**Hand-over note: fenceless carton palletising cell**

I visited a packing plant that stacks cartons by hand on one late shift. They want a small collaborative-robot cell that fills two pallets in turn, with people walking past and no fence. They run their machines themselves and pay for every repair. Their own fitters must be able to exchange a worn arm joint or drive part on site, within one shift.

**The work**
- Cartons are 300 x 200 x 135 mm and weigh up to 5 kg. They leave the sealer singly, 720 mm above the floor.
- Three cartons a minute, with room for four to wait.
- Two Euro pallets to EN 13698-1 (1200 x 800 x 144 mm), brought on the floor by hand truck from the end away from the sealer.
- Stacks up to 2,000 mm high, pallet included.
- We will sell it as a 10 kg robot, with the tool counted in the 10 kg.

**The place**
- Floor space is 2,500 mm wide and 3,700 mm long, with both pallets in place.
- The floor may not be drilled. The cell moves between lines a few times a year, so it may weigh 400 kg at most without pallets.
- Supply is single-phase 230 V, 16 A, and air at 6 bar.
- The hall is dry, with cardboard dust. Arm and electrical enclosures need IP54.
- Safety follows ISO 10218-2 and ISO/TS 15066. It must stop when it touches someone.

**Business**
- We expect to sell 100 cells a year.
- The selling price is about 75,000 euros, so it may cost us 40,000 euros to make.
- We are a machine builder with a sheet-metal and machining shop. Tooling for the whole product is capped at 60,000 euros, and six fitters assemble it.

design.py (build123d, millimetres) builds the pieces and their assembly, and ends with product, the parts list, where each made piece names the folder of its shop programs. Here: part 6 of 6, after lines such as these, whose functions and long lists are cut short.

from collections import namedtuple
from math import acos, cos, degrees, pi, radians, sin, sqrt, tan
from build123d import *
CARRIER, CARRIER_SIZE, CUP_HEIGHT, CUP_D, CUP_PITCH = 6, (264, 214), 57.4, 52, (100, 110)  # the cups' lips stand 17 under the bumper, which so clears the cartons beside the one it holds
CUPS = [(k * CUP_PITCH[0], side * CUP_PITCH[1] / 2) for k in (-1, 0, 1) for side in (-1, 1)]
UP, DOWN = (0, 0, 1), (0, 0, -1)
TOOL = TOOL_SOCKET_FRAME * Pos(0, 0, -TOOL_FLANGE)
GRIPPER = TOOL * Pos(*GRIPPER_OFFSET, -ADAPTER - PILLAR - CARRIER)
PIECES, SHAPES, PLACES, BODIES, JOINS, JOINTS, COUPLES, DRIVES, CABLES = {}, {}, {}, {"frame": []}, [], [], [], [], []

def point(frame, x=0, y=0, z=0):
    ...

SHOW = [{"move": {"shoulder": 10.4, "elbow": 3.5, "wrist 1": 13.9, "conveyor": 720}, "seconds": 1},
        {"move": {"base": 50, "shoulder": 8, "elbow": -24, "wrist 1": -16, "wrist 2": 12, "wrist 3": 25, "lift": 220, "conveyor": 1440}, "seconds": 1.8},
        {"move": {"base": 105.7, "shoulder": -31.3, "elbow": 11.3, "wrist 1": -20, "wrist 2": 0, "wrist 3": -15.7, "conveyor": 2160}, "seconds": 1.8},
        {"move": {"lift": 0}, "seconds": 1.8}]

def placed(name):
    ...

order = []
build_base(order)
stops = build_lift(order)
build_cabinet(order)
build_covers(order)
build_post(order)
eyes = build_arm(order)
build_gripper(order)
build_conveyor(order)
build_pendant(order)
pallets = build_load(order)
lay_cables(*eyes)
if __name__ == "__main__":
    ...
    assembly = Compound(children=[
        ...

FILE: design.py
        *placed("Brake solenoid"),  # Brake solenoid
        *placed("Long brake pin"),  # Long brake pin
        *placed("Cap screw M3x6"),  # Cap screw M3x6
        *placed("Large flexspline"),  # Large flexspline
        *placed("Large circular spline"),  # Large circular spline
        *placed("Large wave generator"),  # Large wave generator
        *placed("Large housing"),  # Large housing
        *placed("Cap screw M5x50"),  # Cap screw M5x50
        *placed("Large output flange"),  # Large output flange
        *placed("Large inner seal"),  # Large inner seal
        *placed("Large hollow shaft"),  # Large hollow shaft
        *placed("Large shaft liner"),  # Large shaft liner
        *placed("Cap screw M5x12"),  # Cap screw M5x12
        *placed("Large magnet ring"),  # Large magnet ring
        *placed("Bearing 6706 inner ring"),  # Bearing 6706 inner ring
        *placed("Bearing 6706 outer ring"),  # Bearing 6706 outer ring
        *placed("Set screw M3x4"),  # Set screw M3x4
        *placed("Large drive board"),  # Large drive board
        *placed("Wire clip"),  # Wire clip
        *placed("Cap spacer 15"),  # Cap spacer 15
        *placed("Large wire grommet"),  # Large wire grommet
        *placed("Large cap gasket"),  # Large cap gasket
        *placed("Large cap"),  # Large cap
        *placed("Large slide ring"),  # Large slide ring
        *placed("Countersunk screw M4x16"),  # Countersunk screw M4x16
        *placed("Large band"),  # Large band
        *placed("Upper arm tube"),  # Upper arm tube
        *placed("Shoulder tube end"),  # Shoulder tube end
        *placed("Dowel 3x6"),  # Dowel 3x6
        *placed("Elbow tube end"),  # Elbow tube end
        *placed("Medium motor case"),  # Medium motor case
        *placed("Medium shaft seal"),  # Medium shaft seal
        *placed("Bearing 6805 inner ring"),  # Bearing 6805 inner ring
        *placed("Bearing 6805 outer ring"),  # Bearing 6805 outer ring
        *placed("Medium stator"),  # Medium stator
        *placed("Medium rotor shaft"),  # Medium rotor shaft
        *placed("Medium rotor"),  # Medium rotor
        *placed("Medium wave washer"),  # Medium wave washer
        *placed("Medium rear flange"),  # Medium rear flange
        *placed("Medium lead sleeve"),  # Medium lead sleeve
        *placed("Medium encoder disc"),  # Medium encoder disc
        *placed("Medium star wheel"),  # Medium star wheel
        *placed("Medium disc spring"),  # Medium disc spring
        *placed("Circlip 22"),  # Circlip 22
        *placed("Dowel 3x22"),  # Dowel 3x22
        *placed("Spider spacer"),  # Spider spacer
        *placed("Medium spider"),  # Medium spider
        *placed("Brake pin"),  # Brake pin
        *placed("Medium flexspline"),  # Medium flexspline
        *placed("Medium circular spline"),  # Medium circular spline
        *placed("Medium wave generator"),  # Medium wave generator
        *placed("Medium housing"),  # Medium housing
        *placed("Cap screw M4x40"),  # Cap screw M4x40
        *placed("Medium output flange"),  # Medium output flange
        *placed("Medium inner seal"),  # Medium inner seal
        *placed("Medium hollow shaft"),  # Medium hollow shaft
        *placed("Medium shaft liner"),  # Medium shaft liner
        *placed("Cap screw M4x12"),  # Cap screw M4x12
        *placed("Medium magnet ring"),  # Medium magnet ring
        *placed("Bearing 6704 inner ring"),  # Bearing 6704 inner ring
        *placed("Bearing 6704 outer ring"),  # Bearing 6704 outer ring
        *placed("Medium drive board"),  # Medium drive board
        *placed("Cap spacer 8"),  # Cap spacer 8
        *placed("Medium wire grommet"),  # Medium wire grommet
        *placed("Medium cap gasket"),  # Medium cap gasket
        *placed("Medium cap"),  # Medium cap
        *placed("Medium slide ring"),  # Medium slide ring
        *placed("Medium band"),  # Medium band
        *placed("Elbow housing"),  # Elbow housing
        *placed("Lid gasket"),  # Lid gasket
        *placed("Elbow lid"),  # Elbow lid
        *placed("Cap screw M3x10"),  # Cap screw M3x10
        *placed("Forearm tube"),  # Forearm tube
        *placed("Forearm root"),  # Forearm root
        *placed("Forearm tube end"),  # Forearm tube end
        *placed("Countersunk screw M4x12"),  # Countersunk screw M4x12
        *placed("Forearm band"),  # Forearm band
        *placed("Small motor case"),  # Small motor case
        *placed("Small shaft seal"),  # Small shaft seal
        *placed("Bearing 6804 inner ring"),  # Bearing 6804 inner ring
        *placed("Bearing 6804 outer ring"),  # Bearing 6804 outer ring
        *placed("Small stator"),  # Small stator
        *placed("Small rotor shaft"),  # Small rotor shaft
        *placed("Small rotor"),  # Small rotor
        *placed("Small wave washer"),  # Small wave washer
        *placed("Small rear flange"),  # Small rear flange
        *placed("Small lead sleeve"),  # Small lead sleeve
        *placed("Small encoder disc"),  # Small encoder disc
        *placed("Small star wheel"),  # Small star wheel
        *placed("Small disc spring"),  # Small disc spring
        *placed("Circlip 18"),  # Circlip 18
        *placed("Small spider"),  # Small spider
        *placed("Small flexspline"),  # Small flexspline
        *placed("Small circular spline"),  # Small circular spline
        *placed("Small wave generator"),  # Small wave generator
        *placed("Small housing"),  # Small housing
        *placed("Cap screw M3x30"),  # Cap screw M3x30
        *placed("Small output flange"),  # Small output flange
        *placed("Small inner seal"),  # Small inner seal
        *placed("Small hollow shaft"),  # Small hollow shaft
        *placed("Small shaft liner"),  # Small shaft liner
        *placed("Small magnet ring"),  # Small magnet ring
        *placed("Bearing 6702 inner ring"),  # Bearing 6702 inner ring
        *placed("Bearing 6702 outer ring"),  # Bearing 6702 outer ring
        *placed("Small drive board"),  # Small drive board
        *placed("Small wire grommet"),  # Small wire grommet
        *placed("Small cap gasket"),  # Small cap gasket
        *placed("Small cap"),  # Small cap
        *placed("Small slide ring"),  # Small slide ring
        *placed("Countersunk screw M3x12"),  # Countersunk screw M3x12
        *placed("Small band"),  # Small band
        *placed("Tool flange"),  # Tool flange
        *placed("Tool socket"),  # Tool socket
        *placed("Elbow pad"),  # Elbow pad
        *placed("Elbow sensing cushion"),  # Elbow sensing cushion
        *placed("Wrist pad"),  # Wrist pad
        *placed("Wrist sensing cushion"),  # Wrist sensing cushion
        *placed("Upper arm bracket"),  # Upper arm bracket
        *placed("Strap 108"),  # Strap 108
        *placed("Conduit clamp"),  # Conduit clamp
        *placed("Forearm bracket"),  # Forearm bracket
        *placed("Strap 86"),  # Strap 86
        *placed("Wrist bracket"),  # Wrist bracket
        *placed("Strap 90"),  # Strap 90
        *placed("Carrier plate"),  # Carrier plate
        *placed("Pillar"),  # Pillar
        *placed("Suction cup"),  # Suction cup
        *placed("Cup fitting"),  # Cup fitting
        *placed("Ejector"),  # Ejector
        *placed("Gripper valve"),  # Gripper valve
        *placed("Manifold"),  # Manifold
        *placed("Vacuum switch"),  # Vacuum switch
        *placed("Gripper adapter"),  # Gripper adapter
        *placed("Dowel 6x16"),  # Dowel 6x16
        *placed("Bumper"),  # Bumper
        *placed("Tapping screw"),  # Tapping screw
        *placed("Cap screw M6x20"),  # Cap screw M6x20
        *placed("Left side"),  # Left side
        *placed("Roller axle"),  # Roller axle
        *placed("Roller"),  # Roller
        *placed("Motor roller axle"),  # Motor roller axle
        *placed("Motor roller"),  # Motor roller
        *placed("Drive band"),  # Drive band
        *placed("Taper washer"),  # Taper washer
        *placed("Right side"),  # Right side
        *placed("Rivet nut M6"),  # Rivet nut M6
        *placed("Rivet nut M4"),  # Rivet nut M4
        *placed("Leg tie"),  # Leg tie
        *placed("Front tie"),  # Front tie
        *placed("Conveyor leg"),  # Conveyor leg
        *placed("Leg plate"),  # Leg plate
        *placed("Hanger"),  # Hanger
        *placed("Carton stop"),  # Carton stop
        *placed("Button screw M6x16"),  # Button screw M6x16
        *placed("Entry plate"),  # Entry plate
        *placed("Stainless screw M6x12"),  # Stainless screw M6x12
        *placed("Photo eye"),  # Photo eye
        *placed("Cap screw M4x25"),  # Cap screw M4x25

        *placed("Side plug"),  # Side plug
        *placed("Control box"),  # Control box
        *placed("Control box frame"),  # Control box frame
        *placed("Control box seal"),  # Control box seal
        *placed("Filter fan"),  # Filter fan
        *placed("Outlet filter"),  # Outlet filter
        *placed("Box spacer"),  # Box spacer
        *placed("Cap screw M6x35"),  # Cap screw M6x35
        *placed("Arm controller"),  # Arm controller
        *placed("Control box door"),  # Control box door
        *placed("Wing lock"),  # Wing lock
        *placed("Conveyor tie"),  # Conveyor tie
        *placed("Cap screw M8x16"),  # Cap screw M8x16
        *placed("Mast"),  # Mast
        *placed("Mast plate"),  # Mast plate
        *placed("Pendant tray"),  # Pendant tray
        *placed("Sign stay"),  # Sign stay
        *placed("Sign drum"),  # Sign drum
        *placed("Tower base"),  # Tower base
        *placed("Blue tier"),  # Blue tier
        *placed("Green tier"),  # Green tier
        *placed("Amber tier"),  # Amber tier
        *placed("Red tier"),  # Red tier
        *placed("Tower cap"),  # Tower cap
        *placed("Teach pendant"),  # Teach pendant
        *placed("Pendant screen"),  # Pendant screen
        *placed("Pendant stop mushroom"),  # Pendant stop mushroom
        *placed("Pallet"),  # Pallet
        *placed("Carton"),  # Carton
    ])

    product = {
        "name": "Cobot case palletizer",
        "yearly": 100,
        "pieces": PIECES,
        "bodies": BODIES,
        "joins": JOINS,
        "joints": JOINTS,
        "stops": stops,
        "couples": COUPLES,
        "drives": DRIVES,
        "tools": [{"on": "Tool flange-1", "at": point(TOOL), "payload_kg": 10}],
        # 230 V 16 A: the lead on the floor goes first to the lockable isolator in the cabinet's end wall, whose earth terminal is wired to those of the strip; then through the mains breaker
        #   to the terminal strip, to both supplies, and by the black lead to the arm controller.
        #   Both shells and both doors have an earth stud; base and conveyor are bonded through the bare seats of the shells' bolts.
        # 48 V 12.5 A, limited by the arm controller: with the RS-485 bus through the blue conduit, the cabinet and the short hose to the M12 plug in the arm's foot (16 A), then from board to board
        #   as loose PTFE wires: 1.3 mm2 on XT30 plugs (15 A) as far as the elbow, and 0.5 mm2 on Nano-Fit plugs (8 A) for the 6 A of the wrists; the twisted signal pair has its own JST GH plug.
        #   Each drive board feeds its motor (three wires, two contacts each; 17, 10 or 4.5 A at the peak, by size), and makes 24 V 0.6 A for its brake solenoid (red and black wires)
        #   and 3.3 V 0.2 A for its encoder head (grey lead) and the sensor over its magnet ring.
        # 24 V 0.35 A, what the last drive board has left: through the tool socket to vacuum switch and gripper valve, which take 0.12 A.
        # 24 V 2 A, from the arm controller: 0.1 A to the filter fan, 0.2 A to the signal tower through the blue conduit at the infeed, and 0.8 A to the teach pendant,
        #   whose black lead also holds its screen's data and two channels each for its stop button and its enabling switch.
        # 48 V 10 A, 15 A at the peak, from the cabinet's supply: through both contactors and the thick lead under the deck to the lift drive; the thin one beside it is the drive's serial link.
        #   Two cords run through the short hose, the top plate and the column: one with the motor's three phases and earth (10 A, 20 at the peak),
        #   and a screened one with its encoder, its 24 V brake and the home switch.
        # 24 V 10 A, from the cabinet's supply, through the fuse block: 4 A through both contactors to the roller drive, which gives the motor roller 2.2 A by its own lead;
        #   2 A to safety relay, buttons, pads and sensing edge; 2 A to the post.
        #   The post's own lead of 20 cores runs from the terminal strip to its terminal box: 2 for 24 V, 4 for the stop button, 4 for the lift drive's safe stop and safe torque off,
        #   6 for the lamps' tiers and 2 for the selector, both on the module, and 2 spare. The lift drive's logic, brake and home switch take their 24 V from that box, so they outlast every stop.
        # The arm controller runs the cell: its green Ethernet lead goes through the blue conduit to the input and output module, which commands roller drive and lift drive.
        # Air at 6 bar: the black hose on the floor, service unit, long hose, gripper valve, ejector; vacuum through the manifold to six cups and the switch.
        # The safety relay has a two-channel input each for: the cabinet's stop button; the post's; the cushions of the three pads (through the long hose, and the loop under the elbow);
        #   the lift's sensing edge (through the short hose); and the arm controller's two outputs, for the pendant's stop button and for the arm's own contact stop.
        #   The yellow lead in the blue conduit has 12 cores: those two outputs, and the controller's emergency stop and safeguard inputs.
        #   A pad, the edge or the arm's contact stop gives a protective stop (category 2): the relay opens the safeguard inputs and the lift drive's safe stop, the motors brake and hold,
        #   48 V stays on, and no brake pin drops. The controller's safety board limits wrist and elbow to 550 mm/s: they run on 16.5 in the 30 ms to react and 9 in braking, within a cushion's 27.5.
        #   A stop button gives a stop of category 1: the motors brake likewise, and 0.5 s later the relay takes the lift drive's torque off and opens both contactors, the controller cuts the arm's 48 V,
        #   and all brakes close at rest. The gripper valve is open without power, so the vacuum stays.
        #   After either stop the relay closes again only when the reset button, on its monitored input, is pressed and let go; after a stop button, only if the contactors' mirror contacts have closed.
        "cables": CABLES,
        "order": order,
        "beside": pallets,
        "show": SHOW,
        "spec": {"grams": 350000,
                 "volts": 230, "watts": 800, "ip": 54,  # the IP number is that of arm and cabinets
                 "mates": [["Tool flange-1", "PCD 50"], ["Arm foot-1", "PCD 170"]],
                 "loads": [{"on": "Tool flange-1", "newtons": 100, "way": list(DOWN), "at": point(TOOL)}],
                 "flows": [{"of": "air", "bar": 0.7, "in": point(GRIPPER, *CUPS[0], 17 - CUP_HEIGHT), "out": point(GRIPPER, *CUPS[0], CARRIER + 16), "bore": 4}]},  # a cup's vacuum; the rest of its way is hose
    }
